**Background**

A maker sells field equipment from a catalogue to university labs, colleges and small survey firms. Its customers want a quadcopter drone with landing gear that lifts cameras and air samplers. They take it to site by car, one person sets it up, and they do their own repairs.

**Goals**

- Carry 1.5 kg of payload under the body.
- Hover for 25 minutes without payload on one battery pack, drawing no more than 450 W.
- Weigh no more than 3.7 kg ready to fly without payload.
- Pack into a case of 450 x 400 x 650 mm (height last), standing on its own gear, with pack and payload taken out.
- Be set up from the case by one person, without tools, in under a minute.
- Let the customer replace a damaged rotor arm or one side of the landing gear with hand tools.

**Constraints**

- Volume: 150 a year.
- Battery: customers own 22.2 V, 10 Ah lithium polymer packs of 1,250 g. They measure 66 x 175 x 58 mm, but up to 68 x 180 x 60 mm as sold, and swell by up to 6 mm in height.
- Payload mounts: these grip two parallel 12 mm round bars, 124 mm between centres, and need 120 mm of free length along them. Payloads hang up to 160 mm below the bars.
- Handling: someone may lean on any rotor's mounting with 60 N, downward.
- Landing: the gear must take three times the loaded weight, half on each side, even if it all arrives at the front or rear end.
- Environment: outdoor use, -15 to 50 °C.

# The design

**What has to be lifted, and what has to fit the case**

My mass list is 0.99 kg for the arms with fixed motor parts, 0.42 for rotors and blades, 0.43 for the centre frame, 0.35 for the battery bay, 0.25 for landing gear, 0.41 for avionics and 1.25 for the pack. That is 4.1 kg before cables, already over the limit. I size for 4.2, with 0.1 kg of cables. With payload it is 5.7 kg, or 56 N. I want full thrust near twice that, to leave control in wind.

A three-times landing puts 3 x 56 / 2 = 84 N on each side of the gear.

**Rotor size against folded length**

Hover power falls as rotors grow. At equal thrust, 380 mm propellers would need about 500/380 = 1.3 times the power of 500 mm ones. I take 500 mm, with motors 835 mm apart on the diagonal. Neighbours are then 590 mm apart, which leaves 90 mm between tips.

Rigid, this spans 590 + 500 = 1,090 mm, so the arms must fold. Folded sideways, an arm reaching 316 mm from its hinge would run past the next one, 184 mm away. The package would be 2 x (316 - 92) = 448 mm both ways, over the case's 400 mm. Folded down, the arms hang at the corners. The pivots are 338 mm above the floor, so the motors clear it by 338 - 316 = 22 mm. Longer arms would need taller gear.

**A hinge that thrust closes**

The pivot pin lies 10 mm below the arm's axis. Full thrust of 29 N at 287.5 mm gives 8.3 N m, which presses the socket's shoulder on the fork's face about 25 mm above the pin, with some 330 N. The lock carries no thrust.

It does carry the 60 N hand: 60 x 0.2875 = 17 N m. A steel bar 5 x 4 mm lies in both fork cheeks and springs up into a notch in the socket. At 18.4 mm from the pin it takes 940 N. Its 8 degree flank wedges out play. Two faces rub, so it stays put while friction exceeds about 0.07. Pressing a button 3.5 mm frees it, and a second notch holds the arm folded.

The fork is milled from 6061 aluminium, and the socket, with its thin sector plates, from 7075. The arm is carbon tube, 18 mm with a 1.5 mm wall. At the socket's mouth the hand gives 60 x 0.25 = 15 N m, and 15,000 / 296 mm³ = 51 MPa. Aluminium tube of that size would add about 80 g over four arms.

**Motors without gears**

A 240 rpm/V outrunner turns each propeller directly. Full thrust takes 0.85 N m at 4,400 rpm, which is the motor's peak. Loaded hover needs 14 N a rotor, so about 3,060 rpm and 0.85 x (3,060/4,400)² = 0.41 N m, against 0.5 N m rated. Two 5 x 13 x 4 ball bearings carry the shaft. The speed controller lies on the pod's aluminium floor, which spreads its heat.

**Blades that fold too**

A one-piece 500 mm propeller on a folded arm would reach below the floor or stick out of the case. Each blade therefore turns on a 4 mm shoulder screw, 22 mm from the rotor's axis. An 18 g blade with its centre of mass 115 mm out pulls 0.018 x 461² x 0.115 = 440 N. The screw's shoulder sits in both the hub and a plate above, so it is not a cantilever.

Blades are moulded in glass-filled nylon, 600 a year of each hand. Moulding repeats the aerofoil and the weight, which lets blades be paired.

**Two legs at the sides, none at the corners**

Four corner legs would stand where the arms hang. One leg in the middle of each side, with a fore-and-aft skid, leaves the corners free. Skids are 380 mm apart, and the legs lean 20 degrees.

At the leg socket's mouth, 84 N acts 103 mm outboard and up to 165 mm fore or aft: 84 x 0.195 = 16 N m. The 16 mm carbon tube with its 1 mm wall has 166 mm³, so it sees about 100 MPa. Milled sockets pass this through four screws into pillars that join both deck plates.

**The pack and payload below the deck**

A pack on top would take the avionics' place. Below, it slides in from the rear between low rails 70 mm apart, drops behind a lip, and is strapped down. The bay hangs on six posts, braced by phenolic panels.

The payload bars are aluminium tube, 12 x 0.6 mm and 323 mm long, in rubber-lined clamps with 139 mm free between them. Their undersides are 197 mm above the floor.

**Two plates and what runs between them**

The deck is two 1.5 mm plates of carbon laminate, 25 mm apart. The 60 N hand puts about 18 N m into a fork, or 18 / 0.0265 = 680 N in each plate, shared by four M3 screws. That presses 170 / (3 x 1.5) = 38 MPa on a hole's edge, where carbon laminate bears some 300 or more. Aluminium would add about 110 g on 97 cm³ of plate, and the mass is over its limit as it is. Laminate crushes more easily under screw heads, so washers 7 mm wide lie under those that hold the forks, pillars, standoffs and bay.

The pack feeds a distribution board through a 90 A plug and a 100 A fuse. Two power leads and a signal lead run to each pod inside the arm, over a 16 mm roller on the hinge pin, with slack in the body for the fold. Nylon sleeves keep them off the tube's cross bolts. The satellite receiver and compass stand on a mast, away from these currents.

**Making 150 a year**

Metal plates are laser cut from flat sheet, and laminate ones milled. Forks, sockets and hubs are milled, with related bores and faces cut together where they can be. Covers, guides and tees are printed in nylon powder, which takes sleeves and nut pockets without tooling. Carbon tubes are bought cut to length. Motors, controllers, radios, plugs and screws are bought.

**Order of assembly and repair**

Each arm is built complete with its harness, then screwed to the lower plate and plugged in. Pillars, legs and the finished bay follow. The side walls stand on the plate before the upper plate traps them. Tray, flight controller, canopy and mast come next, balanced propellers last. A leg comes off by four screws from below, and an arm by eight screws and its power plug, once canopy, signal plugs and tray are off. Hex keys ride on the deck.

**Check against the brief**

- Payload 1.5 kg: thrust is 4 x 27 = 108 N at 22.2 V, 1.9 times the loaded weight. Met for lifting; control in wind to be tested.
- Mass 3.7 kg: missed, at about 4.1 kg before cables. The laminate plates have saved only 0.1 kg, so the buyer must say whether 4.1 kg plus cables will do.
- 25 minutes at 450 W: missed on power, flight time to be tested. Hover takes 4 x 0.30 N m x 275 rad/s = 330 W at the shafts. At an assumed 76% efficiency, plus 10 W of electronics, that is about 450 W with 0.1 kg of cables, and no margin for the rest of them. It uses 188 of 222 Wh. Loaded, I expect about 16 minutes. Each further 0.1 kg adds about 16 W, so the blades must grow into the 90 mm between tips, with the speed controllers set to cap the motors at their peak torque, which full throttle already takes. How far they can grow has to be worked out from the thrust that this leaves.
- Case of 450 x 400 x 650 mm: met, at about 406 x 340 x 583 mm with the blades laid along the arms. Only friction holds the folded blades, so the case needs foam blocks to keep them in place, which aren't drawn yet.
- Setting up in a minute: to be tested.
- Repair with hand tools: met, as a 2 mm hex key turns all the screws concerned.
- Battery: met. The cradle's 70 x 182 x 67 mm takes the largest pack and its swelling, 68 x 180 x 66 mm.
- Payload mounts: met for spacing, length and height, with 124 mm between centres, 139 mm free for the 120 mm needed, and 37 mm under a 160 mm payload. An antenna passes about 6 mm outside the left bar, midway between its clamps, so bulky mounts are to be tested, and the antenna moved if they touch it.
- 60 N hand and hard landing: the tube stresses above, 51 and 100 MPa, are low for carbon tube, which bears several hundred, but the locks, pods and bonded tube joints are to be tested. First the bending of the sector plates has to be worked out: the lock's 940 N pulls on only 2.5 mm of metal over the notch in each, which must grow if it yields.
- -15 to 50 °C outdoors: to be tested. Motors and pods are open for cooling, so this is not an aircraft for rain, and whether outdoor use includes it is a question for the buyer. Since a shower may catch it in flight, its bare circuit boards are to be lacquered, with their sockets masked; the model doesn't have this yet.

Two weak spots remain. I estimate that the arms ring at 42 to 55 Hz on the frame, and the rotors hover at 44 to 51 Hz, so each propeller is balanced, and the first flight's vibration log is still to be read. Longer blades turn slower, so both ranges must be worked out again with them, and the arms stiffened if they still overlap. And one lost rotor brings the aircraft down. It can fall on someone, so its manual must forbid flight over people, and the buyer is still to be asked whether that is enough or a parachute is wanted. The model below doesn't have the longer blades yet, and they hold up its release.

design.py (build123d, millimetres) builds the pieces and their assembly, and ends with product, the parts list, where each made piece names the folder of its shop programs. Its other words: bodies: what moves as one, the first standing still; joins: how the copies of a body hold; joints: a tree, each at 0 in the pose drawn; stops: copies that meet at the end of a range; springs: their two ends; cables: drawn only; order: each copy with the way it comes from, and how far; show: about six seconds of the product at work; carries: the load of its use; yearly: how many are made in a year; spec: the ratings, loads, sizes and flows of such a product; drives: what moves each axis; tools: tool points with their payload; balances: it walks, flies, swims or balances. Part 1 of 3:

FILE: design.py
"""Aurelia X4 Standard: a quadcopter with folding arms and propellers, for 1.5 kg of payload. The nose points to -Y."""

import functools
import math

from build123d import *


# Arms, legs and skids are roll-wrapped carbon tube, bought cut to length, and drilled through their sockets.

M3, M3_CLEAR, M25, M25_CLEAR = 3, 3.4, 2.5, 2.9
M3_FLATS, M25_FLATS, NUT_SINK = 5.5, 5, 2  # nuts, and how deep a printed piece holds them
PLATE_WASHER_D, PLATE_WASHER_BORE, PLATE_WASHER_T = 7, 3.2, 0.5  # under the heads on the deck's laminate
BOLT_HOLE = 2.6  # close holes for the M2.5 cross bolts of the tubes
TAPPER, TAPPER_PILOT, TAPPER_CLEAR = 2.2, 1.7, 2.5  # screws for plastics
TUBE_FIT = 0.1  # of a stock tube in its socket
PRINT_PLAY = 0.3
LEAD_IN = 0.3

# Catalogue standoff, spacer, grommet and shoulder screws
HEXAGON_STANDOFF_MALE_M = 3  # both threads, major diameter
HEXAGON_STANDOFF_MALE_PITCH = 0.5  # thread pitch
HEXAGON_STANDOFF_MALE_L = 10  # length of the hexagon, the height that it gives
HEXAGON_STANDOFF_MALE_STUD = 6  # stud length
HEXAGON_STANDOFF_MALE_AF = 5.5  # width across flats
HEXAGON_STANDOFF_MALE_DEPTH = 6  # female thread depth
ALUMINIUM_SPACER_D = 6  # outer diameter
ALUMINIUM_SPACER_BORE = 3.2  # plain bore, or the thread's major diameter
ALUMINIUM_SPACER_L = 5  # length
ALUMINIUM_SPACER_EDGE = 0.2  # edge break outside
ALUMINIUM_SPACER_LEAD = 0.15  # chamfer of the bore
GROMMET_HOLE, GROMMET_BORE, GROMMET_D, GROMMET_FLANGE = 12, 8, 15, 2
SHOULDER_D, SHOULDER_FIT, SHOULDER_THREAD, SHOULDER_HEAD_D, SHOULDER_HEAD_H = 4, 0.02, 4, 6, 3

# Layout
MOTOR_R, HINGE_R, ARM_Z = 417.5, 130, 348
ARM_ANGLES = (225, 45, 315, 135)  # front right, rear left, front left, rear right
SPINS = (1, 1, -1, -1)  # anticlockwise from above is positive
ROTOR_ANGLES = (128, 132, 44, 47)
BLADE_ANGLES = ((0, 0), (3, -2), (1, -3), (-2, 4))

# Centre frame
PLATE_T, PLATE_GAP, LOWER_Z = 1.5, 25, 332.5
FLOOR_Z = LOWER_Z + PLATE_T
UPPER_Z = FLOOR_Z + PLATE_GAP
DECK_Z = UPPER_Z + PLATE_T
DECK_HALF, NOSE_Y, TAIL_Y, NOSE_HALF, CORNER_R = 97, -104, 114, 82, 122.5
BODY_L, TONGUE_W, BAND_L, BAND_W = 235, 122, 113, 204
NOTCH_W, NOTCH_DEEP = 38, 6
PLATE_R = 2
SPACER_D = 6.4  # across a standoff's corners
NOSE_BOLTS = [(x, -98) for x in (-33, -21, 21, 33)]
TAIL_BOLTS = [(x, 108) for x in (-38, 38)]
CLOSURE_WALL, SLEEVE_WALL = 1.4, 1.1
PILLAR_SIZE, PILLAR_OFF, PILLAR_TOP_X, PILLAR_THREAD = (27, 6), 2, 12.5, 9  # takes a leg's moment into both plates; from the leg's axis
LOWER_WINDOWS = [(0, -68, 76, 30), (0, -2, 52, 68), (-41, 62, 22, 28), (41, 62, 22, 28)]  # centre, width and length
UPPER_WINDOWS = [(0, -2, 84, 104), (0, 55, 48, 38)]  # under the tray: over the board's plugs and over the main fuse
LEAD_HOLES = [(70, -40), (-68, -40)]  # payload leads
SIGNAL_HOLES = [(69, 40), (-65, 40)]  # radio and rangefinder leads

# Arm hinge; X runs out along the arm from the pivot's station, Z = 0 is the arm's axis
FORK_BACK, FORK_STEP, FORK_FACE, FORK_W = -24, -7, 11, 28
FORK_LOW, FORK_TOP = FLOOR_Z - ARM_Z, UPPER_Z - ARM_Z
FORK_SLOT, SLOT_BACK, SLOT_R, BRIDGE_Z, ROOF_LOW, ROOF_TOP = 16.2, -21.5, 5.2, 5, 14, 16.5
FORK_WINDOW, FORK_WINDOW_R, FORK_WINDOW_AT = (14, 12), 3.5, (-15, -1.5)
FORK_SCREWS = [(x, y) for x in (-20, -11) for y in (-11, 11)]
PIVOT_D, PIVOT_Z, PIVOT_FIT, FOLD = 5, -10, 0.05, 90
PIN_HEAD_D, PIN_HEAD_T, PIN_END, CLIP_GROOVE_D, CLIP_GROOVE_W, E_CLIP_D, CLIP_T = 8, 1.2, 2.2, 4, 0.8, 9, 0.7
LUG_W, LUG_GAP, LUG_R, SECTOR_R, TAIL_BLEND = 16, 10, 5, 21.8, 7.5  # two plates, with the leads between them
LUG_TOP, TAIL_Z, KEEL_Z = ROOF_LOW - 0.3, FORK_LOW + 0.3, PIVOT_Z - LUG_R
KEEL_START, KEEL_SLOPE = 20, 10
CABLE_HOLE, CABLE_HOLE_END, ROLLER_D = 13, FORK_FACE - 0.5, 16  # an XT30 passes the hole, and the roller keeps the leads' bend at three diameters
SOCKET_R, SOCKET_W, SOCKET_END, SOCKET_SEAT, STOP_END, STOP_TOP = 11.5, 21.4, 38, 13, 15, 16
BOLT_END, BOLT_PITCH, BOLT_SLEEVE_D, BOLT_SLEEVE_WALL = 5, 11, 5.4, 1.2  # sleeves keep the leads off the cross bolts
SOCKET_BOLTS = [SOCKET_SEAT + BOLT_END + k * BOLT_PITCH for k in (0, 1)]
# The lock: a sprung steel bar lies in windows of both cheeks, and runs in a track of the socket's plates that has a notch at each end.
# Spread, its tapered flank wedges the socket's shoulder on the fork; folded, it stops the arm and holds it. Bar, track and pin are greased.
BAR_BACK, BAR_W, BAR_H, BAR_L, BAR_TOP, BAR_EDGE, LOCK_TRAVEL = 1.5, 5, 4, 27.6, 9.5, 0.5, 3.5
LOCK_X = 4.2  # the stem is off the bar's middle, so that the bar fits one way round only
WEDGE, WEDGE_H, WEDGE_RISE = 8, 2.2, 1.7  # locks itself, and rises as it wears
TRACK_IN, TRACK_OUT, BAR_PLAY, NOTCH_PLAY, NOTCH_OVER, WINDOW_R = 11.8, 17.4, 0.1, 0.2, 0.3, 1.3
STEM_L, STEM_HOLE = 14, 4.2
BUTTON_D, BUTTON_CAP, BUTTON_FIT, BUTTON_KEYWAY = 7.5, 0.8, 0.1, 3
SPRING_D, SPRING_WIRE, SPRING_COILS, SPRING_FREE, SPRING_SEAT_D, SPRING_SINK = 5.4, 0.5, 5, 12.5, 5.8, 1.2  # 4 N at rest, 7 N pressed
BUTTON_Z = ROOF_TOP + LOCK_TRAVEL
BUTTON_H = BAR_TOP + STEM_L + SHOULDER_HEAD_H + BUTTON_CAP - BUTTON_Z
SPRING_L = BAR_TOP + STEM_L - ROOF_TOP + SPRING_SINK

# Motor pod; X runs out along the arm from the motor's axis, Z = 0 is the arm's axis
ARM_D, ARM_WALL = 18, 1.5  # the wall is thick for stiffness
POD_IN, POD_OUT, POD_W, POD_NOSE_R, POD_TAIL_R, POD_WALL = -46.5, 26, 42, 10, 5, 1.2
POD_LOW, POD_TOP, POD_FLOOR_T, MOTOR_PLATE_T = -12, 9.5, 1, 2.5
SLEEVE_D, SLEEVE_L, FLANGE_T, BLOCK_L, BLOCK_W, BLOCK_BORE = 20.5, 33, 2, 7, 30, 16
POD_SEAT = POD_IN - FLANGE_T
POD_BOLTS = [POD_SEAT - BOLT_END - k * BOLT_PITCH for k in (2, 1)]
BLOCK_SCREWS = [(POD_IN + BLOCK_L / 2, y) for y in (-11.5, 11.5)]
POD_SCREWS = [(2, y) for y in (-18, 18)]
POST_X, POST_INNER = (-1.5, 16.5), 13
LENS_X, LENS_LOW, LENS_T, LENS_HOOK = 8, -8, 1.4, 3.5
SILL_W = 6  # under the lens, joins the shell's two sides
LAMP_X, LAMP_W, LAMP_H, BOARD_T = 13, 28, 21, 1.6
LAMP_PADS = [(x, LAMP_H / 2 - 3.5) for x in (-1.8, 1.8)]
PHASE_SLOT, PHASE_WINDOW, PHASE_AT, PHASE_PITCH = (14, 5), (9, 16), (-18.5, 0), 3.5  # the motor's plug passes the window
VENT, VENTS = (24, 2.5), [(x, 0) for x in (-35.5, -31, 18)]
ESC_SIZE, ESC_X, ESC_DECK, ESC_PORT = (38, 24, 6), -8, (23, 9), (2, 8.8)  # its upper board's length and height, and its signal sockets
ARM_L = MOTOR_R + POD_SEAT - HINGE_R - SOCKET_SEAT

# Motor, size 5008, 24 slots and 28 poles; Z = 0 is its mounting face
MOTOR_Z = POD_TOP + MOTOR_PLATE_T
BELL_D, BELL_LOW, BELL_TOP, BELL_WALL, MOTOR_H, SEAT_D, SPOKES, SPOKE_W = 57, 5.5, 17, 1.5, 26, 20, 8, 2.6
BASE_D, BASE_T, BASE_BOSS_D, BASE_BOSS_H, MOTOR_PCD, SHAFT_HOLE = 44, 2.5, 31, 4.4, 25, 12
STATOR_D, STATOR_Z, STACK, YOKE_D, SLOTS, TOOTH_W, AIR_GAP, POLES = 50, 7, 8, 31, 24, 2, 0.4, 28
TOWER_D, TOWER_H, BEARING, BEARING_ZS = 16, 18, (5, 13, 4), (3, 14)
PILOT_D, HUB_SCREW_X = 4, 6

# Propeller; Z = 0 of the hub is the motor's seat, a blade's origin is the middle of its pivot
PIVOT_X, HUB_W, HUB_T, HUB_BLOCK_L, HUB_PLATE_T = 22, 14, 6.5, 24, 2
HUB_SCOOP, HUB_SCOOP_D, HUB_SCOOP_RUN, HUB_SCOOP_Z = (2, 4), 16, 8, 6  # depth and height of the recess in each side
ROOT_R, ROOT_T, ROOT_L, ROOT_BORE, GATE_FLAT = 6.5, 4.3, 14, 4.2, 0.4
WASHER_D, WASHER_BORE, WASHER_T, ROOT_FLOAT = 12, 4.3, 1, 0.3  # the root is free under its washer, and the ring presses it flat on the hub, which sets the pitch
RING_CORD, RING_SEAT_D, RING_SEAT = 1.5, 7.6, 0.9  # the friction ring is sunk in the root, and squeezed by a fifth
HUB_GAP = ROOT_T + ROOT_FLOAT + WASHER_T
BLADE_PIN_L, PIN_BORE = 10, SHOULDER_D + 0.03  # the shoulder sits in hub and plate, which share a blade's 440 N of pull
PIN_SEAT = BLADE_PIN_L - HUB_GAP - HUB_PLATE_T
BLADE_Z = HUB_T + ROOT_T / 2
EDGE_T = 0.8  # land at the leading and the trailing edge
# station, leading edge, trailing edge, pitch angle, thickness, camber, rise
BLADE_ROWS = [(11, 5.6, -5.6, 0, 3.8, 0, 0), (17, 6.2, -6.4, 4, 3.8, 0, 0), (24, 7.5, -11.5, 11, 3.6, 0.2, 0.2), (32, 9.5, -20, 16, 3.3, 0.7, 0.5),
              (41, 11.5, -26, 18, 3.1, 1.2, 1), (54, 14, -27, 19, 2.9, 1.4, 1), (78, 17, -24, 17, 2.6, 1.5, 0.8), (110, 18.5, -19, 14, 2.3, 1.4, 0.4),
              (145, 16.5, -14.5, 12, 2, 1.1, -0.3), (180, 14, -11, 10, 1.7, 0.9, -1.2), (205, 12, -8.5, 9, 1.5, 0.7, -2), (219, 10.5, -7.5, 8, 1.3, 0.6, -2),
              (225, 9.5, -7.5, 5, 1.2, 0.4, -0.8), (228, 7.5, -8, 2, 1.1, 0.2, 1)]  # the tip is turned up
BLOCK_CORNER = (PIVOT_X - HUB_BLOCK_L / 2, HUB_W / 2)  # the hub's corner that a blade folds onto, from the pivot
BLADE_FOLD = round(180 - math.degrees(math.atan2(*BLOCK_CORNER[::-1]) + math.asin(ROOT_R / math.hypot(*BLOCK_CORNER))), 1)

# Landing gear; a leg's pieces have Z along the leg and Y along the skid
SKID_X, FOOT_D, LEG_LEAN, LEG_D, LEG_WALL, LEG_L, SKID_L = 190, 26, 20, 16, 1, 322, 330
SKID_Z = FOOT_D / 2
LEG_RUN = (LOWER_Z - SKID_Z) / math.cos(math.radians(LEG_LEAN))
LEG_X = SKID_X - LEG_RUN * math.sin(math.radians(LEG_LEAN))
HEAD_SIZE, HEAD_R, HEAD_LOW, BARREL_D, BARREL_LOW, LEG_SEAT, LEG_VENT = (24, 36), 3, -10, 20, -38, -8, 13
LEG_BOLTS = (-17, -31)
LEG_SCREWS = [(x, y) for x in (-7.5, 7.5) for y in (-14.5, 14.5)]  # from below, so that a leg comes off by itself
HEAD_WAIST, HEAD_FLANGE = 21, 5
TEE_D, TEE_L, TEE_H, TEE_SLIT, EAR_T, EAR_R, COLLAR_D, COLLAR_H, GUSSET_H = 21, 38, 43, 0.5, 7.6, 4, 23, 9, 30
TEE_BOLTS = [(-14, 15), (-14, 35)]
TEE_SEAT = LEG_RUN + LEG_SEAT - LEG_L
FOOT_L, FOOT_END, FOOT_GRIP, FOOT_GROOVE_D, FOOT_GROOVE_W, FOOT_GROOVES, FOOT_VENT = 38, 5, 0.6, 24, 3.5, (10, 19, 28), 4

# Battery bay and payload rails
BAY_Z, BAY_L, BAY_W, BAY_FRONT, BAY_FLOOR_T, PANEL_T = 220, 219, 116, -114, 1, 1
BRASS_H, HEX_AF = HEXAGON_STANDOFF_MALE_L, HEXAGON_STANDOFF_MALE_AF
POST, POST_THREAD = 6, 7
POST_Z = BAY_Z + BAY_FLOOR_T
POST_L = LOWER_Z - BRASS_H - POST_Z
BAY_POST_X = BAY_W / 2 - PANEL_T - POST / 2
ROWS = (BAY_FRONT + PANEL_T + POST / 2, -13, 84)
ROW_PITCH, ROW_HOLES = 10, 9
BAY_POSTS = [(s * BAY_POST_X, y) for y in ROWS for s in (-1, 1)]
FRONT_SCREW_END, SIDE_SCREW_END = 11.5, 16  # from either end of a post
BRACKET_T, BRACKET_X, BRACKET_BACK, BRACKET_W, BRACKET_BOLT_X = 1.5, 17, 4, 21, 40
RAIL_D, RAIL_WALL, RAIL_L, RAIL_X, RAIL_Z, RAIL_FRONT = 12, 0.6, 323, 62, 203, -163  # 112 mm clear between the rails
CLAMP_L, CLAMP_W, CLAMP_CLEAR, LINER_D, LINER_GRIP = 23, 19, 139, 15, 0.3
HOSE_WALL = (LINER_D - RAIL_D + LINER_GRIP) / 2
RAIL_PLUG_D, RAIL_PLUG_L = 11.5, 8
CLAMP_OFF = (ROWS[2] - ROWS[0] - CLAMP_CLEAR) / 2 - CLAMP_L
CLAMP_SCREWS = [(3.5, y) for y in (-6.5, 6.5)]
INSERT_D, INSERT_L = 4, 4
BATTERY_SIZE, BATTERY_Y, PAD_SIZE = (66, 175, 58), -2, (60, 150, 2)
STRAP_W, STRAP_T, STRAP_Y, STRAP_SLOT = 20, 1, 55, 4  # closed on top of the pack, just inside the bay's mouth
CRADLE_WALL, CRADLE_H, CRADLE_FOOT, CRADLE_FLARE, HOOP_L, HOOP_RIM, LIP_H = 1.4, 10, (10, 2), (5, 8), 14, 7, 3
PACK_OVER, PACK_SWELL = (2, 5, 2), 6  # a pack as sold may be so much wider, longer and higher, and it swells by a tenth of its height
PACK_PLAY, PACK_TILT = 1, 1.2  # its tail is lifted over the lip
XT90_SIZE, XT90_PITCH, XT90_Y, XT90_SCREW_X, XT90_HOLE = (22, 11), 11, 95, 16, (19, 9)

# Tray and canopy; Z = 0 of the canopy is the tray's top
TRAY_LIFT, TRAY_T = 8, 1.6
TRAY_Z = DECK_Z + TRAY_LIFT
CANOPY_Z = TRAY_Z + TRAY_T
TRAY_POSTS = [(x, y) for x in (-30, 30) for y in (-66, 60)]
TRAY_SLOT, TRAY_SLOTS = (10, 96), [(x, -2) for x in (-33, 33)]
CANOPY_WALL, SKIRT_H, CANOPY_H, CANOPY_BLEND, TAB_W, TAB_L, TAB_T = 1.2, 8.5, 38, 1.5, 32, 13, 2
# each block rises through rectangles: height, half width, front, back
CANOPY_BLOCKS = [[(0, 45, -77, -37), (SKIRT_H, 45, -77, -37), (CANOPY_H, 26, -56, -29)],
                 [(0, 41, -60, 70), (SKIRT_H, 41, -60, 70), (CANOPY_H, 24.5, -50, 56)],
                 [(0, 53, 18, 62), (SKIRT_H + 9, 53, 18, 62), (CANOPY_H, 26, 22, 54)],
                 [(0, 49, -37, 22), (SKIRT_H, 49, -37, 22)],
                 [(0, 57, 16, 68), (SKIRT_H, 57, 16, 68)]]
CANOPY_ENDS = (CANOPY_BLOCKS[0][0][2], CANOPY_BLOCKS[1][0][3])
CANOPY_SCREWS = [(x, y) for y in (CANOPY_ENDS[0] - 8, CANOPY_ENDS[1] + 8) for x in (-9.5, 9.5)]
BROACH_D = 4.2  # hole of an M3 broaching nut
TAPE_SIZE = (20, 10, 2)
PILOT_SIZE, CUBE_SIZE, PILOT_Y = (44, 95, 12), (38, 38, 17), -2
PORT_H, SIGNAL_PLUG, SIGNAL_PLUG_OUT = 7, (6, 6.5, 3.6), 2  # JST-GH
PORTS = {"arm 1": (-1, -42), "arm 2": (1, 38), "arm 3": (1, -42), "arm 4": (-1, 38), "power": (1, -30), "receiver": (1, -13), "switch": (1, 2), "radio": (1, 22),
         "GNSS": (-1, -34), "buzzer": (-1, 5), "display": (-1, 18), "rangefinder": (-1, 28)}  # side and Y of the flight controller's sockets
RECEIVER_SIZE, RECEIVER_AT = (26, 46, 10), (68, -13)
RADIO_SIZE, RADIO_AT = (30, 76, 11), (21, 257)  # along Y and Z on the bay's side
SWITCH_AT, SWITCH_D = (89, 2), 7
KEYS_R, HOLDER_SIZE = 99, (13, 18, 5)
KEY_AF, KEY_L, KEY_LEG, KEY_X, KEY_HOLE = 2, 50, 14, 4.2, 1.8  # the rubber grips the key

# Satellite receiver and its mast
MAST_AT, MAST_D, MAST_WALL, MAST_L, MAST_SEAT = (-76, -36), 6, 0.5, 183, 22  # it rings at about 32 Hz, under the rotors' speed in hover
MAST_FLANGE_D, MAST_FLANGE_T, COLUMN_D, COLUMN_H, MAST_FOOT_H, MAST_NOSE_D, MAST_PCD, MAST_BOLT_Z, MAST_DRAIN = 26, 2, 12, 34, 54, 8, 19, 29, 4.5
GPS_Z = DECK_Z + MAST_SEAT + MAST_L
GPS_W, GPS_H, GPS_WALL, GPS_LID_T, GPS_WAIST, GPS_LUG, GPS_BOSS_D, GPS_BOSS_H, GPS_CROWN = 59, 13, 1.2, 1.5, 52, 14, 10, 9, 3
GPS_BOARD, GPS_BOARD_Z, PATCH, GPS_LEAD_Z = 40, 8, 28, 4.5
GPS_BULGE, GPS_BULGE_X, GPS_PORT, GPS_PORT_X = (9.5, 4), -4.5, (8, 3, 7), 10.5  # on its front
GPS_SCREWS = [(x, y) for x in (-25, 25) for y in (-25, 25)]
MAST_TIE_Z = 537

# Under the deck
POWER_BOARD, POWER_LIFT, POWER_SCREWS = (76, 84), ALUMINIUM_SPACER_L, [(x, y) for x in (-33, 33) for y in (-12, 12)]
DISPLAY_SIZE, DISPLAY_GLASS, DISPLAY_SCREW_X, DISPLAY_BOSS = (58, 20, 1.6), (42, 14, 4), 25.5, 5
RANGER_AT, RANGER_SIZE, RANGER_SCREW_Y, RANGER_BRACKET = (-82, 44), (15, 30, 15), 18, (16, 44, 7)
ANTENNA_D, ANTENNA_L, SMA_D, SMA_HOLE, SMA_L = 7, 100, 6.35, 6.6, 7  # SMA bulkhead, 1/4-36
STAY_T, STAY_W, STAY_START, STAY_BEND, STAY_R, STAY_LEAN, STAY_REACH = 2, 14, 35, 61.5, 2, 18, 10.5  # keeps the left antenna off the payload's rail
CLIP_Y, CLIP_LEAN, ANTENNA_OFF = -131, 22, 13
CLIP_D, CLIP_W, CLIP_EAR_T, CLIP_JAW_T, CLIP_SLIT, CLIP_BOLT_X = 16, 11, 4, 4.4, 1, -11.5
VOLTS, PLUG_GRIP = 22.2, 0.04
XT60_SIZE, XT30_SIZE, MR30_SIZE, XT30_NOSE, XT30_SETBACK, XT30_PITCH = (16, 8, 16), (10, 10, 5.2), (10, 11.5, 5.2), 6, 8.05, 5
OUTLETS = [(-38, -28, 180), (38, 28, 0), (38, -28, 0), (-38, 28, 180), (16, -42, 270), (-16, -42, 270)]  # at the board's edge: four arms, two payload leads
BATTERY_PADS, PILOT_SOCKET = [(x, 35) for x in (-7, 7)], (0, -13)
FUSE_SIZE, FUSE_AT = (44, 14, 12), (0, 64)  # MIDI, with its ring terminals and sleeve
BUZZER_D, BUZZER_H, BUZZER_AT = 12, 9, (-49, 5)

UP = (Align.CENTER, Align.CENTER, Align.MIN)
DOWN = (Align.CENTER, Align.CENTER, Align.MAX)


def turned(point, degrees):
    c, s = math.cos(math.radians(degrees)), math.sin(math.radians(degrees))
    return point[0] * c - point[1] * s, point[0] * s + point[1] * c


def block(xs, ys, zs, mode=Mode.ADD):
    """A box between two places on each axis."""
    with Locations((sum(xs) / 2, sum(ys) / 2, sum(zs) / 2)):
        Box(abs(xs[1] - xs[0]), abs(ys[1] - ys[0]), abs(zs[1] - zs[0]), mode=mode)


def rod(d, start, end, mode=Mode.ADD):
    """A cylinder from one point to another."""
    way = Vector(end) - Vector(start)
    with Locations(Plane(start, z_dir=way)):
        Cylinder(d / 2, way.length, align=UP, mode=mode)


def bore(d, start, end):
    rod(d, start, end, Mode.SUBTRACT)


def mouth(d, at, inward):
    """The lead-in chamfer of a bore."""
    with Locations(Plane(at, z_dir=inward)):
        Cone(d / 2 + LEAD_IN, d / 2, LEAD_IN, align=UP, mode=Mode.SUBTRACT)


def circles(points, d):
    """Holes in a sketch."""
    with Locations(*points):
        Circle(d / 2, mode=Mode.SUBTRACT)


def windows(sizes):
    """Openings in a sketch, each by its centre, width and length."""
    for x, y, width, length in sizes:
        with Locations((x, y)):
            RectangleRounded(width, length, 6, mode=Mode.SUBTRACT)


def spun(*profile):
    """A half section of (radius, z) points, to be revolved about Z."""
    with BuildSketch(Plane.XZ) as section:
        with BuildLine():
            Polyline(*profile, close=True)
        make_face()
    return section.sketch


def corners(sketch, *points):
    return [sketch.vertices().sort_by_distance(p)[0] for p in points]


def tube(d, wall, length, cross=()):
    with BuildPart() as part:
        Cylinder(d / 2, length, align=UP)
        Cylinder(d / 2 - wall, length, align=UP, mode=Mode.SUBTRACT)
        for z in cross:
            bore(BOLT_HOLE, (0, -d, z), (0, d, z))
    return part.part


# Centre frame

FORK_HOLES = [turned((HINGE_R + x, y), a) for a in ARM_ANGLES for x, y in FORK_SCREWS]
LEG_HOLES = [(s * (LEG_X + x), s * y) for s in (1, -1) for x, y in LEG_SCREWS]
SPACERS = NOSE_BOLTS + TAIL_BOLTS
PILLARS = [(LEG_X + PILLAR_OFF, y) for _, y in LEG_SCREWS[:2]]  # of the left leg
PILLAR_HOLES = [x - PILLAR_OFF for x, _ in LEG_SCREWS[::2]]
DECK_SCREWS = [(s * (LEG_X + PILLAR_TOP_X), s * y) for s in (1, -1) for _, y in PILLARS]
MAST_SCREWS = [turned((MAST_PCD / 2, 0), a) for a in (20, 160, 270)]  # uneven, so that the compass can face forward only
RANGER_SCREWS = [(RANGER_AT[0], RANGER_AT[1] + y) for y in (-RANGER_SCREW_Y / 2, RANGER_SCREW_Y / 2)]
XT90_SCREWS = [(x, XT90_Y) for x in (-XT90_SCREW_X, XT90_SCREW_X)]


def deck_corners(inset=0.0):
    """The deck's outline, with a cut corner for each hinge; the nose is wider than the tail."""
    diagonal, cheek = (CORNER_R - inset) * math.sqrt(2), -NOSE_Y - NOSE_HALF + inset * math.sqrt(2)
    side, nose, tail = DECK_HALF - inset, NOSE_Y + inset, TAIL_Y - inset
    half = [(-nose - cheek, nose), ((diagonal - cheek) / 2, -(diagonal + cheek) / 2), (side, side - diagonal), (side, diagonal - side), (diagonal - tail, tail)]
    return half + [(-x, y) for x, y in reversed(half)]


def make_upper_plate():
    with BuildPart() as plate:
        with BuildSketch() as outline:
            Polygon(*deck_corners(), align=None)
            fillet(outline.vertices(), PLATE_R)
            windows(UPPER_WINDOWS)
            circles(FORK_HOLES + DECK_SCREWS + SPACERS + TRAY_POSTS, M3_CLEAR)
            circles([(MAST_AT[0] + x, MAST_AT[1] + y) for x, y in MAST_SCREWS], M25_CLEAR)
            circles([SWITCH_AT], SWITCH_D + 0.2)
        extrude(amount=PLATE_T)
    return plate.part


def make_lower_plate():
    with BuildPart() as plate:
        with BuildSketch() as outline:
            Polygon(*deck_corners(), align=None)
            Rectangle(TONGUE_W, BODY_L)
            Rectangle(BAND_W, BAND_L)
            with Locations((0, -BODY_L / 2), (0, BODY_L / 2)):
                Rectangle(NOTCH_W, 2 * NOTCH_DEEP, mode=Mode.SUBTRACT)
            fillet(outline.vertices(), PLATE_R)
            windows(LOWER_WINDOWS)
            with Locations((0, XT90_Y)):
                RectangleRounded(*XT90_HOLE, PLATE_R, mode=Mode.SUBTRACT)
            circles(FORK_HOLES + LEG_HOLES + SPACERS + BAY_POSTS + POWER_SCREWS, M3_CLEAR)
            circles(XT90_SCREWS, M25_CLEAR)
            circles(RANGER_SCREWS, TAPPER_CLEAR)
            circles(LEAD_HOLES + SIGNAL_HOLES, GROMMET_HOLE)
        extrude(amount=PLATE_T)
    return plate.part


def make_leg_pillar():
    with BuildPart() as pillar:
        Box(*PILLAR_SIZE, PLATE_GAP, align=UP)
        for x, start, way in [(x, 0, 1) for x in PILLAR_HOLES] + [(PILLAR_TOP_X - PILLAR_OFF, PLATE_GAP, -1)]:
            bore(M3, (x, 0, start), (x, 0, start + way * PILLAR_THREAD))
            bore(M3 - 0.5, (x, 0, start), (x, 0, start + way * (PILLAR_THREAD + 1)))
    return pillar.part


def round_sleeve(grown, mode):
    Circle(SPACER_D / 2 + grown, mode=mode)


def pillar_sleeve(grown, mode):
    RectangleRounded(PILLAR_SIZE[0] + 2 * grown, PILLAR_SIZE[1] + 2 * grown, grown, mode=mode)


def closure(way, spacers, sleeve=round_sleeve):
    """The stretch of wall round the deck that faces this way, with a sleeve for each spacer or pillar that holds it."""
    height = PLATE_GAP - PRINT_PLAY
    with BuildSketch() as band:
        Polygon(*deck_corners(), align=None)
        Polygon(*deck_corners(CLOSURE_WALL), align=None, mode=Mode.SUBTRACT)
        with PolarLocations(HINGE_R, 4, ARM_ANGLES[0]):
            Rectangle(HINGE_R / 2, FORK_W + 2 * LEAD_IN, mode=Mode.SUBTRACT)
    wall = band.faces().sort_by(Axis((0, 0, 0), (*way, 0)))[-1]
    reach = max(v.X * way[0] + v.Y * way[1] for v in wall.vertices()) - CLOSURE_WALL / 2
    with BuildPart() as part:
        with BuildSketch():
            add(wall)
            for x, y in spacers:
                web = reach - x * way[0] - y * way[1]
                with Locations((x + way[0] * web / 2, y + way[1] * web / 2)):
                    Rectangle(web, 2 * SLEEVE_WALL, rotation=90 * way[1])
            with Locations(*spacers):
                sleeve(PRINT_PLAY + SLEEVE_WALL, Mode.ADD)
                sleeve(PRINT_PLAY, Mode.SUBTRACT)
        extrude(amount=height)
    return part.part


def make_fascia():
    return closure((0, -1), NOSE_BOLTS)


def make_side_closure():
    return closure((1, 0), PILLARS, pillar_sleeve)


DISPLAY_Y = TAIL_Y - CLOSURE_WALL - DISPLAY_BOSS


def make_rear_closure():
    with BuildPart() as part:
        add(closure((0, 1), TAIL_BOLTS))
        with Locations((0, TAIL_Y, PLATE_GAP / 2)):
            Box(DISPLAY_GLASS[0] - 2, 4 * CLOSURE_WALL, DISPLAY_GLASS[1] - 2, mode=Mode.SUBTRACT)  # display window
        for x in (-DISPLAY_SCREW_X, DISPLAY_SCREW_X):
            rod(5.5, (x, DISPLAY_Y, PLATE_GAP / 2), (x, TAIL_Y - CLOSURE_WALL / 2, PLATE_GAP / 2))
            bore(TAPPER_PILOT, (x, DISPLAY_Y, PLATE_GAP / 2), (x, TAIL_Y - 0.9, PLATE_GAP / 2))
    return part.part


# Arm hinge

def fork_side():
    with BuildSketch() as side:
        Polygon((FORK_BACK, FORK_LOW), (FORK_FACE, FORK_LOW), (FORK_FACE, ROOF_TOP), (FORK_BACK, ROOF_TOP), align=None)
        fillet(corners(side, (FORK_FACE, FORK_LOW)), PIVOT_Z - FORK_LOW)
        with Locations(FORK_WINDOW_AT):
            RectangleRounded(*FORK_WINDOW, FORK_WINDOW_R, mode=Mode.SUBTRACT)
    return side.sketch


def fork_slot(back):
    """From below: the room between the cheeks, open at the front."""
    with BuildSketch() as slot:
        with Locations((back, 0)):
            RectangleRounded(FORK_FACE + 2 * SLOT_R - back, FORK_SLOT, SLOT_R, align=(Align.MIN, Align.CENTER))
    return slot.sketch


def bar_window():
    with BuildSketch() as window:
        with Locations((BAR_BACK + BAR_W / 2, BAR_TOP + WEDGE_RISE)):
            RectangleRounded(BAR_W + BAR_PLAY, WEDGE_RISE + BAR_H + LOCK_TRAVEL + WINDOW_R + NOTCH_PLAY, WINDOW_R, align=(Align.CENTER, Align.MAX))
    return window.sketch


def make_hinge_fork():
    with BuildPart() as fork:
        extrude(Plane.XZ * fork_side(), amount=FORK_W / 2, both=True)
        block((FORK_BACK, FORK_STEP), (-FORK_W, FORK_W), (FORK_TOP, ROOF_TOP), Mode.SUBTRACT)  # seat of the upper plate
        for back, top in ((FORK_BACK - 2 * SLOT_R, BRIDGE_Z), (SLOT_BACK, ROOF_LOW)):
            extrude(Plane.XY.offset(FORK_LOW) * fork_slot(back), amount=top - FORK_LOW, mode=Mode.SUBTRACT)
        bore(PIVOT_D, (0, -FORK_W, PIVOT_Z), (0, FORK_W, PIVOT_Z))
        mouth(PIVOT_D, (0, -FORK_W / 2, PIVOT_Z), (0, 1, 0))
        extrude(Plane.XZ * bar_window(), amount=FORK_W, both=True, mode=Mode.SUBTRACT)
        bore(STEM_HOLE, (LOCK_X, 0, ROOF_LOW), (LOCK_X, 0, ROOF_TOP))
        bore(SPRING_SEAT_D, (LOCK_X, 0, ROOF_TOP - SPRING_SINK), (LOCK_X, 0, ROOF_TOP))
        for x, y in FORK_SCREWS:
            bore(M3, (x, y, FORK_LOW), (x, y, FORK_TOP))
    return fork.part


def socket_section(shoulder):
    """Across the arm: a round sleeve with flats for the bolts, run out to the keel and, at the root, to the stop shoulder."""
    def tangent(z):
        turn = math.atan2(abs(z), LUG_W / 2) - math.acos(SOCKET_R / math.hypot(LUG_W / 2, z))
        return SOCKET_R * math.cos(turn), math.copysign(SOCKET_R * math.sin(turn), z)

    with BuildSketch() as section:
        Circle(SOCKET_R)
        for z in (KEEL_Z, STOP_TOP) if shoulder else (KEEL_Z,):
            y, side = tangent(z)
            Polygon(*[(-y, side), (-LUG_W / 2, z), (LUG_W / 2, z), (y, side)][::1 if z < 0 else -1], align=None)
        Rectangle(SOCKET_W, 4 * SOCKET_R, mode=Mode.INTERSECT)
    return section.sketch


LUG_PLANE = Plane.XZ.shift_origin((0, 0, PIVOT_Z))  # the socket's plates are drawn about the pivot


def lug_side():
    """A sector over and behind the pivot, whose tail clears the lower plate."""
    top, tail = LUG_TOP - PIVOT_Z, TAIL_Z - PIVOT_Z
    crest = turned((0, SECTOR_R), math.degrees(math.acos(SECTOR_R / top)))
    with BuildSketch() as side:
        Circle(SECTOR_R)
        with Locations((0, tail)):
            Rectangle(2 * SECTOR_R, 2 * SECTOR_R, align=(Align.MAX, Align.MIN), mode=Mode.INTERSECT)
        Polygon((0, -LUG_R), (FORK_FACE, -LUG_R), (FORK_FACE, top), (0, top), crest, (0, 0), align=None)
        Circle(LUG_R)
        fillet(corners(side, (-math.sqrt(LUG_R ** 2 - tail ** 2), tail)), TAIL_BLEND)
    return side.sketch


def lock_track():
    """The way of the pressed bar through a quarter turn, with the wedge's notch at its top and the folded arm's behind."""
    top, front = BAR_TOP - PIVOT_Z, BAR_BACK + BAR_W + NOTCH_PLAY
    crown, reach, flank = top + WEDGE_RISE, top + NOTCH_OVER, BAR_BACK + (WEDGE_H + WEDGE_RISE) * math.tan(math.radians(WEDGE))
    with BuildSketch() as track:
        Circle(TRACK_OUT)
        with Locations((front, BAR_BACK)):
            Rectangle(2 * SECTOR_R, SECTOR_R, align=(Align.MAX, Align.MIN), mode=Mode.INTERSECT)
        Polygon((BAR_BACK, BAR_BACK), (front, BAR_BACK), (front, crown), (flank, crown), (BAR_BACK, top - WEDGE_H), align=None)
        Polygon((-reach, BAR_BACK), (0, BAR_BACK), (0, front), (-reach, front), align=None)
        Circle(TRACK_IN, mode=Mode.SUBTRACT)
        fillet(corners(track, (front, crown), (flank, crown), (-reach, BAR_BACK), (-reach, front), (front, math.sqrt(TRACK_IN ** 2 - front ** 2))), WINDOW_R)
        with Locations((NOTCH_OVER - TRACK_IN - WINDOW_R, BAR_BACK + WINDOW_R)):
            SlotCenterToCenter(2 * WINDOW_R, 2 * WINDOW_R)  # room for the bar's square edge at the folded stop
    return track.sketch


def make_hinge_socket():
    with BuildPart() as socket:
        extrude(Plane.YZ.offset(FORK_FACE) * socket_section(True), amount=STOP_END - FORK_FACE)
        extrude(Plane.YZ.offset(STOP_END) * socket_section(False), amount=SOCKET_END - STOP_END)
        with Locations(Pos(KEEL_START, 0, KEEL_Z) * Rot(0, -KEEL_SLOPE, 0)):
            Box(2 * SOCKET_END, 2 * SOCKET_W, LUG_R, align=(Align.MIN, Align.CENTER, Align.MAX), mode=Mode.SUBTRACT)
        extrude(LUG_PLANE * lug_side(), amount=LUG_W / 2, both=True)
        extrude(LUG_PLANE * lock_track(), amount=LUG_W, both=True, mode=Mode.SUBTRACT)
        block((-SECTOR_R, FORK_FACE), (-LUG_GAP / 2, LUG_GAP / 2), (KEEL_Z, LUG_TOP), Mode.SUBTRACT)
        bore(ARM_D + TUBE_FIT, (SOCKET_SEAT, 0, 0), (SOCKET_END, 0, 0))
        mouth(ARM_D + TUBE_FIT, (SOCKET_END, 0, 0), (-1, 0, 0))
        bore(CABLE_HOLE, (CABLE_HOLE_END, 0, 0), (SOCKET_SEAT, 0, 0))
        bore(PIVOT_D, (0, -LUG_W, PIVOT_Z), (0, LUG_W, PIVOT_Z))
        for x in SOCKET_BOLTS:
            bore(BOLT_HOLE, (x, -SOCKET_W, 0), (x, SOCKET_W, 0))
    return socket.part


ROLLER_L = LUG_GAP - 2 * PRINT_PLAY


def make_lead_roller():
    return tube(ROLLER_D, (ROLLER_D - PIVOT_D) / 2 - PRINT_PLAY, ROLLER_L)


PIN_GROOVE = FORK_W + 0.15
PIN_L = FORK_W + PIN_END


def make_pivot_pin():
    r, groove = (PIVOT_D - PIVOT_FIT) / 2, CLIP_GROOVE_D / 2
    with BuildPart() as pin:
        revolve(spun((0, -PIN_HEAD_T), (PIN_HEAD_D / 2, -PIN_HEAD_T), (PIN_HEAD_D / 2, 0), (r, 0), (r, PIN_GROOVE),
                     (groove, PIN_GROOVE), (groove, PIN_GROOVE + CLIP_GROOVE_W), (r, PIN_GROOVE + CLIP_GROOVE_W), (r, PIN_L - LEAD_IN), (r - LEAD_IN, PIN_L), (0, PIN_L)),
                     Axis.Z)
    return pin.part


def make_lock_bar():
    back, front, taper = BAR_BACK - LOCK_X, BAR_BACK + BAR_W - LOCK_X, WEDGE_H * math.tan(math.radians(WEDGE))
    with BuildPart() as bar:
        with BuildSketch(Plane.XZ) as section:
            Polygon((back, -BAR_H), (front, -BAR_H), (front, 0), (back + taper, 0), (back, -WEDGE_H), align=None)
            chamfer(section.vertices().group_by(Axis.Y)[-1], BAR_EDGE)
        extrude(amount=BAR_L / 2, both=True)
        Hole(M3 / 2)
    return bar.part


def make_lock_button():
    with BuildPart() as button:
        Cylinder(BUTTON_D / 2, BUTTON_H, align=UP)
        chamfer(button.edges().group_by(Axis.Z)[-1], LEAD_IN)
        bore(SHOULDER_HEAD_D + BUTTON_FIT, (0, 0, 0), (0, 0, BUTTON_H - BUTTON_CAP))
        bore(BUTTON_KEYWAY, (0, 0, 0), (0, 0, BUTTON_H))  # a hex key reaches the stem
    return button.part


def make_lock_spring():
    return tube(SPRING_D, SPRING_WIRE, SPRING_L)


def make_bolt_sleeve():
    """Slid into a tube's end between the leads: a sleeve for each cross bolt, on a web. One shape serves both ends."""
    d, length = ARM_D - 2 * ARM_WALL - PRINT_PLAY, 2 * (BOLT_END + BOLT_PITCH)
    with BuildPart() as sleeve:
        with BuildSketch():
            Circle(d / 2)
            Circle(d / 2 - BOLT_SLEEVE_WALL, mode=Mode.SUBTRACT)
            Rectangle(BOLT_SLEEVE_WALL, d)
            Rectangle(BOLT_SLEEVE_D, d, mode=Mode.INTERSECT)
        extrude(amount=length)
        stations = [BOLT_END + k * BOLT_PITCH for k in range(3)]
        for z in stations:
            rod(BOLT_SLEEVE_D, (0, -d / 2, z), (0, d / 2, z))
            bore(M25_CLEAR, (0, -d, z), (0, d, z))
        Cylinder(d / 2, length, align=UP, mode=Mode.INTERSECT)
    return sleeve.part


ARM_HOLES = [x - SOCKET_SEAT for x in SOCKET_BOLTS] + [ARM_L + x - POD_SEAT for x in POD_BOLTS]


def make_arm_tube():
    return tube(ARM_D, ARM_WALL, ARM_L, ARM_HOLES)


# Motor pod

MOTOR_SCREWS = [turned((MOTOR_PCD / 2, 0), a) for a in range(45, 360, 90)]
BLOCK_THREAD = 6


def pod_outline(inset=0.0):
    with BuildSketch() as outline:
        with Locations(((POD_IN + POD_OUT) / 2, 0)):
            Rectangle(POD_OUT - POD_IN - 2 * inset, POD_W - 2 * inset)
        fillet(outline.vertices().group_by(Axis.X)[-1], POD_NOSE_R - inset)
        fillet(outline.vertices().group_by(Axis.X)[0], POD_TAIL_R - inset)
    return outline.sketch


def pod_flange():
    with BuildSketch() as flange:
        with Locations((0, (POD_LOW - POD_FLOOR_T + MOTOR_Z) / 2)):
            RectangleRounded(BLOCK_W, MOTOR_Z - POD_LOW + POD_FLOOR_T, 1)
    return flange.sketch


def make_pod_socket():
    with BuildPart() as socket:
        extrude(Plane.YZ.offset(POD_SEAT) * pod_flange(), amount=FLANGE_T)
        block((POD_IN, POD_IN + BLOCK_L), (-BLOCK_W / 2, BLOCK_W / 2), (POD_LOW, POD_TOP))
        rod(SLEEVE_D, (POD_SEAT - SLEEVE_L, 0, 0), (POD_SEAT, 0, 0))
        bore(ARM_D + TUBE_FIT, (POD_SEAT - SLEEVE_L, 0, 0), (POD_SEAT, 0, 0))
        mouth(ARM_D + TUBE_FIT, (POD_SEAT - SLEEVE_L, 0, 0), (1, 0, 0))
        bore(BLOCK_BORE, (POD_SEAT, 0, 0), (0, 0, 0))
        for x in POD_BOLTS:
            bore(BOLT_HOLE, (x, -SLEEVE_D, 0), (x, SLEEVE_D, 0))
        for x, y in BLOCK_SCREWS:
            bore(M3, (x, y, POD_TOP - BLOCK_THREAD), (x, y, POD_TOP))
            bore(M3, (x, y, POD_LOW), (x, y, POD_LOW + BLOCK_THREAD))
            bore(M3 - 0.5, (x, y, POD_LOW), (x, y, POD_TOP))
    return socket.part


def make_motor_plate():
    with BuildPart() as plate:
        with BuildSketch():
            add(pod_outline())
            circles(MOTOR_SCREWS + BLOCK_SCREWS, M3_CLEAR)
            circles(POD_SCREWS, M25)
            circles([(0, 0)], SHAFT_HOLE)
            with Locations(PHASE_AT):
                RectangleRounded(*PHASE_WINDOW, 3, mode=Mode.SUBTRACT)
        extrude(amount=MOTOR_PLATE_T)
    return plate.part


def make_pod_floor():
    with BuildPart() as plate:
        with BuildSketch():
            add(pod_outline())
            circles(BLOCK_SCREWS, M3_CLEAR)
            circles(POD_SCREWS, M25_CLEAR)
            with Locations(*VENTS):
                SlotOverall(*VENT, rotation=90, mode=Mode.SUBTRACT)
        extrude(amount=POD_FLOOR_T)
    return plate.part


def lens_section(play=0.0):
    """A band round the pod's nose, with a hook turned in at each end."""
    with BuildSketch() as band:
        add(pod_outline(-play))
        add(pod_outline(LENS_T + play), mode=Mode.SUBTRACT)
        with Locations(*[(LENS_X + LENS_T / 2, s * (POD_W - LENS_HOOK) / 2) for s in (-1, 1)]):
            Rectangle(LENS_T + 2 * play, LENS_HOOK + 2 * play)
        with Locations((LENS_X - play, 0)):
            Rectangle(POD_W, 2 * POD_W, align=(Align.MIN, Align.CENTER), mode=Mode.INTERSECT)
    return band.sketch


def make_pod_shell():
    with BuildPart() as shell:
        with BuildSketch(Plane.XY.offset(POD_LOW)):
            add(pod_outline())
            add(pod_outline(POD_WALL), mode=Mode.SUBTRACT)
            with Locations(*[(sum(POST_X) / 2, s * (POST_INNER + POD_W / 2) / 2) for s in (-1, 1)]):
                Rectangle(POST_X[1] - POST_X[0], POD_W / 2 - POST_INNER)
            add(pod_outline(), mode=Mode.INTERSECT)
            circles(POD_SCREWS, M25 + 2 * PRINT_PLAY)
            with Locations((POD_IN, 0)):
                Rectangle(2 * BLOCK_L, BLOCK_W + 2 * PRINT_PLAY, mode=Mode.SUBTRACT)
            with Locations((LAMP_X + BOARD_T / 2, 0)):
                Rectangle(BOARD_T + 2 * PRINT_PLAY, LAMP_W + 2 * PRINT_PLAY, mode=Mode.SUBTRACT)  # slots for the lamp board
        extrude(amount=POD_TOP - POD_LOW)
        with BuildSketch(Plane.XY.offset(POD_LOW)):
            add(pod_outline())
            with Locations((POD_OUT - SILL_W, 0)):
                RectangleRounded(POD_W, 2 * POST_INNER, SILL_W / 2, align=(Align.MAX, Align.CENTER), mode=Mode.SUBTRACT)
            with Locations((POST_X[1], 0)):
                Rectangle(POD_W, POD_W, align=(Align.MIN, Align.CENTER), mode=Mode.INTERSECT)
        extrude(amount=LENS_LOW - POD_LOW)
        extrude(Plane.XY.offset(LENS_LOW) * lens_section(PRINT_PLAY), amount=POD_TOP - LENS_LOW, mode=Mode.SUBTRACT)
    return shell.part


def make_lens():
    with BuildPart() as lens:
        extrude(lens_section(), amount=POD_TOP - LENS_LOW - PRINT_PLAY)
    return lens.part


def make_lamp_board():
    with BuildPart() as board:
        Box(LAMP_W, LAMP_H, BOARD_T, align=UP)
    return board.part


# Propeller

HUB_SCREWS = [(x, 0) for x in (-HUB_SCREW_X, HUB_SCREW_X)]
BLADE_PIVOTS = [(x, 0) for x in (PIVOT_X, -PIVOT_X)]


def hub_outline():
    with BuildSketch() as outline:
        SlotCenterToCenter(2 * PIVOT_X, HUB_W)
    return outline.sketch


def make_propeller_hub():
    with BuildPart() as hub:
        extrude(hub_outline(), amount=HUB_T)
        Box(HUB_BLOCK_L, HUB_W, HUB_T + HUB_GAP, align=UP)
        with Locations(*HUB_SCREWS):
            Hole(M3_CLEAR / 2)
        for x, y in BLADE_PIVOTS:
            bore(M3, (x, y, 0), (x, y, HUB_T))
            bore(PIN_BORE, (x, y, HUB_T - PIN_SEAT), (x, y, HUB_T))
        with BuildSketch(Plane.XY.offset(HUB_SCOOP_Z)):
            with GridLocations(0, HUB_W + HUB_SCOOP_D - 2 * HUB_SCOOP[0], 1, 2):
                SlotCenterToCenter(HUB_SCOOP_RUN, HUB_SCOOP_D)
        extrude(amount=HUB_SCOOP[1], mode=Mode.SUBTRACT)
        Hole(PILOT_D / 2)
        mouth(PILOT_D, (0, 0, 0), (0, 0, 1))
    return hub.part


def make_hub_plate():
    with BuildPart() as plate:
        with BuildSketch():
            add(hub_outline())
            circles(HUB_SCREWS, M3_CLEAR)
            circles(BLADE_PIVOTS, PIN_BORE)
            circles([(0, 0)], PILOT_D + 0.5)
        extrude(amount=HUB_PLATE_T)
    return plate.part


def aerofoil(row, side):
    """Points from the leading to the trailing edge of a section's upper (1) or lower (-1) face, or of its mean line (0)."""
    x, lead, trail, pitch, thick, camber, rise = row
    points = []
    for t in (0, 0.04, 0.14, 0.32, 0.55, 0.8, 1):
        y = lead + (trail - lead) * t
        half = EDGE_T / 2 + (thick - EDGE_T) / 2 * 2.6 * math.sqrt(t) * (1 - t)
        points.append((x, y, rise + y * math.tan(math.radians(pitch)) + 4 * camber * t * (1 - t) + side * half))
    return points


@functools.cache
def make_blade_ccw():
    with BuildPart() as blade:
        for row in BLADE_ROWS:
            upper, lower = ([p[1:] for p in aerofoil(row, side)] for side in (1, -1))
            with BuildSketch(Plane.YZ.offset(row[0])):
                with BuildLine():
                    Spline(*upper)
                    Line(upper[-1], lower[-1])
                    Spline(*lower[::-1])
                    Line(lower[0], upper[0])
                make_face()
        loft()
        Cylinder(ROOT_R, ROOT_T)
        block((0, ROOT_L), (-ROOT_R, ROOT_R), (-ROOT_T / 2, ROOT_T / 2))
        block((-ROOT_L, GATE_FLAT - ROOT_R), (-ROOT_R, ROOT_R), (-ROOT_T, ROOT_T), Mode.SUBTRACT)  # where the gate is cut
        Hole(ROOT_BORE / 2)
        bore(RING_SEAT_D, (0, 0, ROOT_T / 2 - RING_SEAT), (0, 0, ROOT_T))
    return blade.part


def make_blade_cw():
    with BuildPart() as blade:
        add(make_blade_ccw())
        mirror(about=Plane.XZ, mode=Mode.REPLACE)
    return blade.part


# Landing gear

LEG_SEATING = Rot(0, LEG_LEAN, 0)  # the plate's underside, as a leg socket sees it


def leg_head():
    with BuildSketch() as head:
        RectangleRounded(*HEAD_SIZE, HEAD_R)
    return head.sketch


def make_leg_socket():
    with BuildPart() as socket:
        extrude(Plane.XY.offset(HEAD_LOW) * leg_head(), amount=-2 * HEAD_LOW)
        split(bisect_by=Plane(LEG_SEATING), keep=Keep.BOTTOM)
        rod(BARREL_D, (0, 0, BARREL_LOW), (0, 0, HEAD_LOW))
        bore(LEG_D + TUBE_FIT, (0, 0, BARREL_LOW), (0, 0, LEG_SEAT))
        mouth(LEG_D + TUBE_FIT, (0, 0, BARREL_LOW), (0, 0, 1))
        bore(LEG_VENT, (0, 0, LEG_SEAT), (0, 0, -HEAD_LOW))
        for z in LEG_BOLTS:
            bore(BOLT_HOLE, (-BARREL_D, 0, z), (BARREL_D, 0, z))
        with Locations(*[LEG_SEATING * Pos(0, s * HEAD_WAIST, -HEAD_FLANGE) for s in (-1, 1)]):
            Box(2 * HEAD_SIZE[0], HEAD_WAIST, HEAD_WAIST, align=DOWN, mode=Mode.SUBTRACT)  # leaves a flange for the screws' heads
        with Locations(*[LEG_SEATING * Pos(x, y) for x, y in LEG_SCREWS]):
            Cylinder(M3_CLEAR / 2, HEAD_FLANGE, align=DOWN, mode=Mode.SUBTRACT)
    return socket.part

LEG_TUBE_HOLES = [LEG_L + z - LEG_SEAT for z in LEG_BOLTS]


def make_leg_tube():
    return tube(LEG_D, LEG_WALL, LEG_L, LEG_TUBE_HOLES)


def make_skid_tube():
    return tube(LEG_D, LEG_WALL, SKID_L)


def make_skid_tee():
    ear, high = TEE_BOLTS[-1]
    with BuildPart() as tee:
        rod(TEE_D, (0, -TEE_L / 2, 0), (0, TEE_L / 2, 0))
        rod(TEE_D - 0.4, (0, 0, 0), (0, 0, TEE_H))
        rod(COLLAR_D, (0, 0, TEE_H - COLLAR_H), (0, 0, TEE_H))
        with BuildSketch(Plane.YZ) as ears:
            Polygon((ear - EAR_R, 0), (EAR_R - ear, 0), (EAR_R - ear, TEE_D / 2), (LEG_D / 2, GUSSET_H), (0, high + EAR_R), (ear - EAR_R, high + EAR_R), align=None)
            fillet(corners(ears, (ear - EAR_R, high + EAR_R)), EAR_R)
        extrude(amount=EAR_T / 2, both=True)
        for y, z in TEE_BOLTS:
            rod(2 * EAR_R, (0, y, z), (-EAR_T / 2 - NUT_SINK, y, z))
            with BuildSketch(Plane((-EAR_T / 2, y, z), x_dir=(0, 0, 1), z_dir=(-1, 0, 0))):
                RegularPolygon((M25_FLATS + PRINT_PLAY) / 2, 6, major_radius=False)
            extrude(amount=TEE_D, mode=Mode.SUBTRACT)  # holds the nut
            bore(M25_CLEAR, (-TEE_D, y, z), (TEE_D, y, z))
            bore(6, (EAR_T / 2, y, z), (TEE_D, y, z))  # room for the head
        bore(LEG_D + TUBE_FIT, (0, -TEE_L, 0), (0, TEE_L, 0))
        bore(LEG_D + TUBE_FIT, (0, 0, TEE_SEAT), (0, 0, TEE_H))
        mouth(LEG_D + TUBE_FIT, (0, 0, TEE_H), (0, 0, -1))
        for s in (-1, 1):
            mouth(LEG_D + TUBE_FIT, (0, s * TEE_L / 2, 0), (0, -s, 0))
        block((-TEE_SLIT / 2, TEE_SLIT / 2), (-TEE_L, 0), (0, TEE_H), Mode.SUBTRACT)  # the bolts squeeze tube and epoxy until the ears meet; the back is whole
    return tee.part


def make_skid_foot():
    with BuildPart() as foot:
        Cylinder(FOOT_D / 2, FOOT_L, align=UP)
        fillet(foot.edges().group_by(Axis.Z)[-1], 4)
        fillet(foot.edges().group_by(Axis.Z)[0], 3.5)
        for z in FOOT_GROOVES:
            revolve(spun((FOOT_D / 2, z - FOOT_GROOVE_W / 2), (FOOT_GROOVE_D / 2, z - FOOT_GROOVE_W / 4), (FOOT_GROOVE_D / 2, z + FOOT_GROOVE_W / 4),
                         (FOOT_D / 2, z + FOOT_GROOVE_W / 2)),
                    Axis.Z, mode=Mode.SUBTRACT)
        bore(LEG_D - FOOT_GRIP, (0, 0, 0), (0, 0, FOOT_L - FOOT_END))
        bore(FOOT_VENT, (0, 0, 0), (0, 0, FOOT_L))
    return foot.part


# Battery bay and payload rails

STRAP_X = (BATTERY_SIZE[0] + STRAP_SLOT) / 2
FRONT_SCREW_ZS = (FRONT_SCREW_END, POST_L - FRONT_SCREW_END)
SIDE_SCREW_ZS = (SIDE_SCREW_END, POST_L - SIDE_SCREW_END)
CLAMP_Y = CLAMP_OFF + CLAMP_L / 2  # from the row of holes that its bracket is screwed to
CLAMP_TOP = BAY_Z - BRACKET_T - RAIL_Z


def make_bay_floor():
    with BuildPart() as floor:
        with BuildSketch():
            with Locations((0, BAY_FRONT + BAY_L / 2)):
                RectangleRounded(BAY_W, BAY_L, 1)
            with Locations(*[(0, y) for y in ROWS]), GridLocations(ROW_PITCH, 0, ROW_HOLES, 1):
                Circle(M3_CLEAR / 2, mode=Mode.SUBTRACT)
            circles(BAY_POSTS, M3_CLEAR)
            with Locations((-STRAP_X, STRAP_Y), (STRAP_X, STRAP_Y)):
                SlotCenterToCenter(STRAP_W, STRAP_SLOT, rotation=90, mode=Mode.SUBTRACT)
        extrude(amount=BAY_FLOOR_T)
    return floor.part


def make_bay_front():
    with BuildPart() as panel:
        with BuildSketch():
            Rectangle(BAY_W, POST_L, align=(Align.CENTER, Align.MIN))
            circles([(x, z) for x in (-BAY_POST_X, BAY_POST_X) for z in FRONT_SCREW_ZS], M25_CLEAR)
        extrude(amount=PANEL_T)
    return panel.part


def make_bay_side():
    with BuildPart() as panel:
        with BuildSketch():
            with Locations((BAY_FRONT + PANEL_T, 0)):
                Rectangle(BAY_L - PANEL_T, POST_L, align=(Align.MIN, Align.MIN))
            circles([(y, z) for y in ROWS for z in SIDE_SCREW_ZS], M25_CLEAR)
        extrude(amount=PANEL_T)
    return panel.part


def make_bay_post():
    with BuildPart() as post:
        Box(POST, POST, POST_L, align=UP)
        for start, way in ((0, 1), (POST_L, -1)):
            bore(M3, (0, 0, start), (0, 0, start + way * POST_THREAD))
            bore(M3 - 0.5, (0, 0, start), (0, 0, start + way * (POST_THREAD + 1)))
        for z in FRONT_SCREW_ZS:
            bore(M25, (0, -POST, z), (0, POST, z))
        for z in SIDE_SCREW_ZS:
            bore(M25, (-POST, 0, z), (POST, 0, z))
    return post.part


def make_rail_bracket():
    outer, inner, end = RAIL_X + CLAMP_W / 2, RAIL_X - CLAMP_W / 2, CLAMP_OFF + CLAMP_L
    with BuildPart() as bracket:
        with BuildSketch() as outline:
            Polygon((BRACKET_X, -BRACKET_BACK), (outer, -BRACKET_BACK), (outer, end), (inner, end), (inner, BRACKET_W - BRACKET_BACK),
                    (BRACKET_X, BRACKET_W - BRACKET_BACK), align=None)
            fillet(outline.vertices(), PLATE_R)
            circles([(x, 0) for x in (BAY_POST_X, BRACKET_BOLT_X, BRACKET_BOLT_X - 2 * ROW_PITCH)], M3_CLEAR)
            circles([(RAIL_X + x, CLAMP_Y + y) for x, y in CLAMP_SCREWS], M3_CLEAR)
        extrude(amount=BRACKET_T / 2, both=True)
    return bracket.part


def make_rail_clamp():
    with BuildPart() as clamp:
        with BuildSketch(Plane.XZ) as section:
            with Locations((0, CLAMP_TOP)):
                Rectangle(CLAMP_W, CLAMP_TOP + CLAMP_W / 2, align=(Align.CENTER, Align.MAX))
            fillet(section.vertices().group_by(Axis.Y)[0], 6)
            Circle((LINER_D - LINER_GRIP) / 2, mode=Mode.SUBTRACT)
        extrude(amount=CLAMP_L / 2, both=True)
        for s in (-1, 1):
            mouth(LINER_D - LINER_GRIP, (0, s * CLAMP_L / 2, 0), (0, -s, 0))
        for x, y in CLAMP_SCREWS:
            bore(INSERT_D, (x, y, CLAMP_TOP - INSERT_L - 1.5), (x, y, CLAMP_TOP))
    return clamp.part


def make_rail_liner():
    return tube(LINER_D, HOSE_WALL, CLAMP_L)


def make_payload_rail():
    return tube(RAIL_D, RAIL_WALL, RAIL_L)  # the 12 mm rail of gimbal mounts


def make_rail_plug():
    with BuildPart() as plug:
        Cylinder(RAIL_PLUG_D / 2, RAIL_PLUG_L, align=UP)
    return plug.part


def make_battery_pad():
    with BuildPart() as pad:
        with BuildSketch():
            RectangleRounded(*PAD_SIZE[:2], 5)
        extrude(amount=PAD_SIZE[2])
    return pad.part


PACK_FRONT, PACK_BACK = BATTERY_Y - BATTERY_SIZE[1] / 2, BATTERY_Y + BATTERY_SIZE[1] / 2


CRADLE_IN = (BATTERY_SIZE[0] + PACK_OVER[0]) / 2 + PACK_PLAY
CRADLE_OUT = CRADLE_IN + CRADLE_WALL
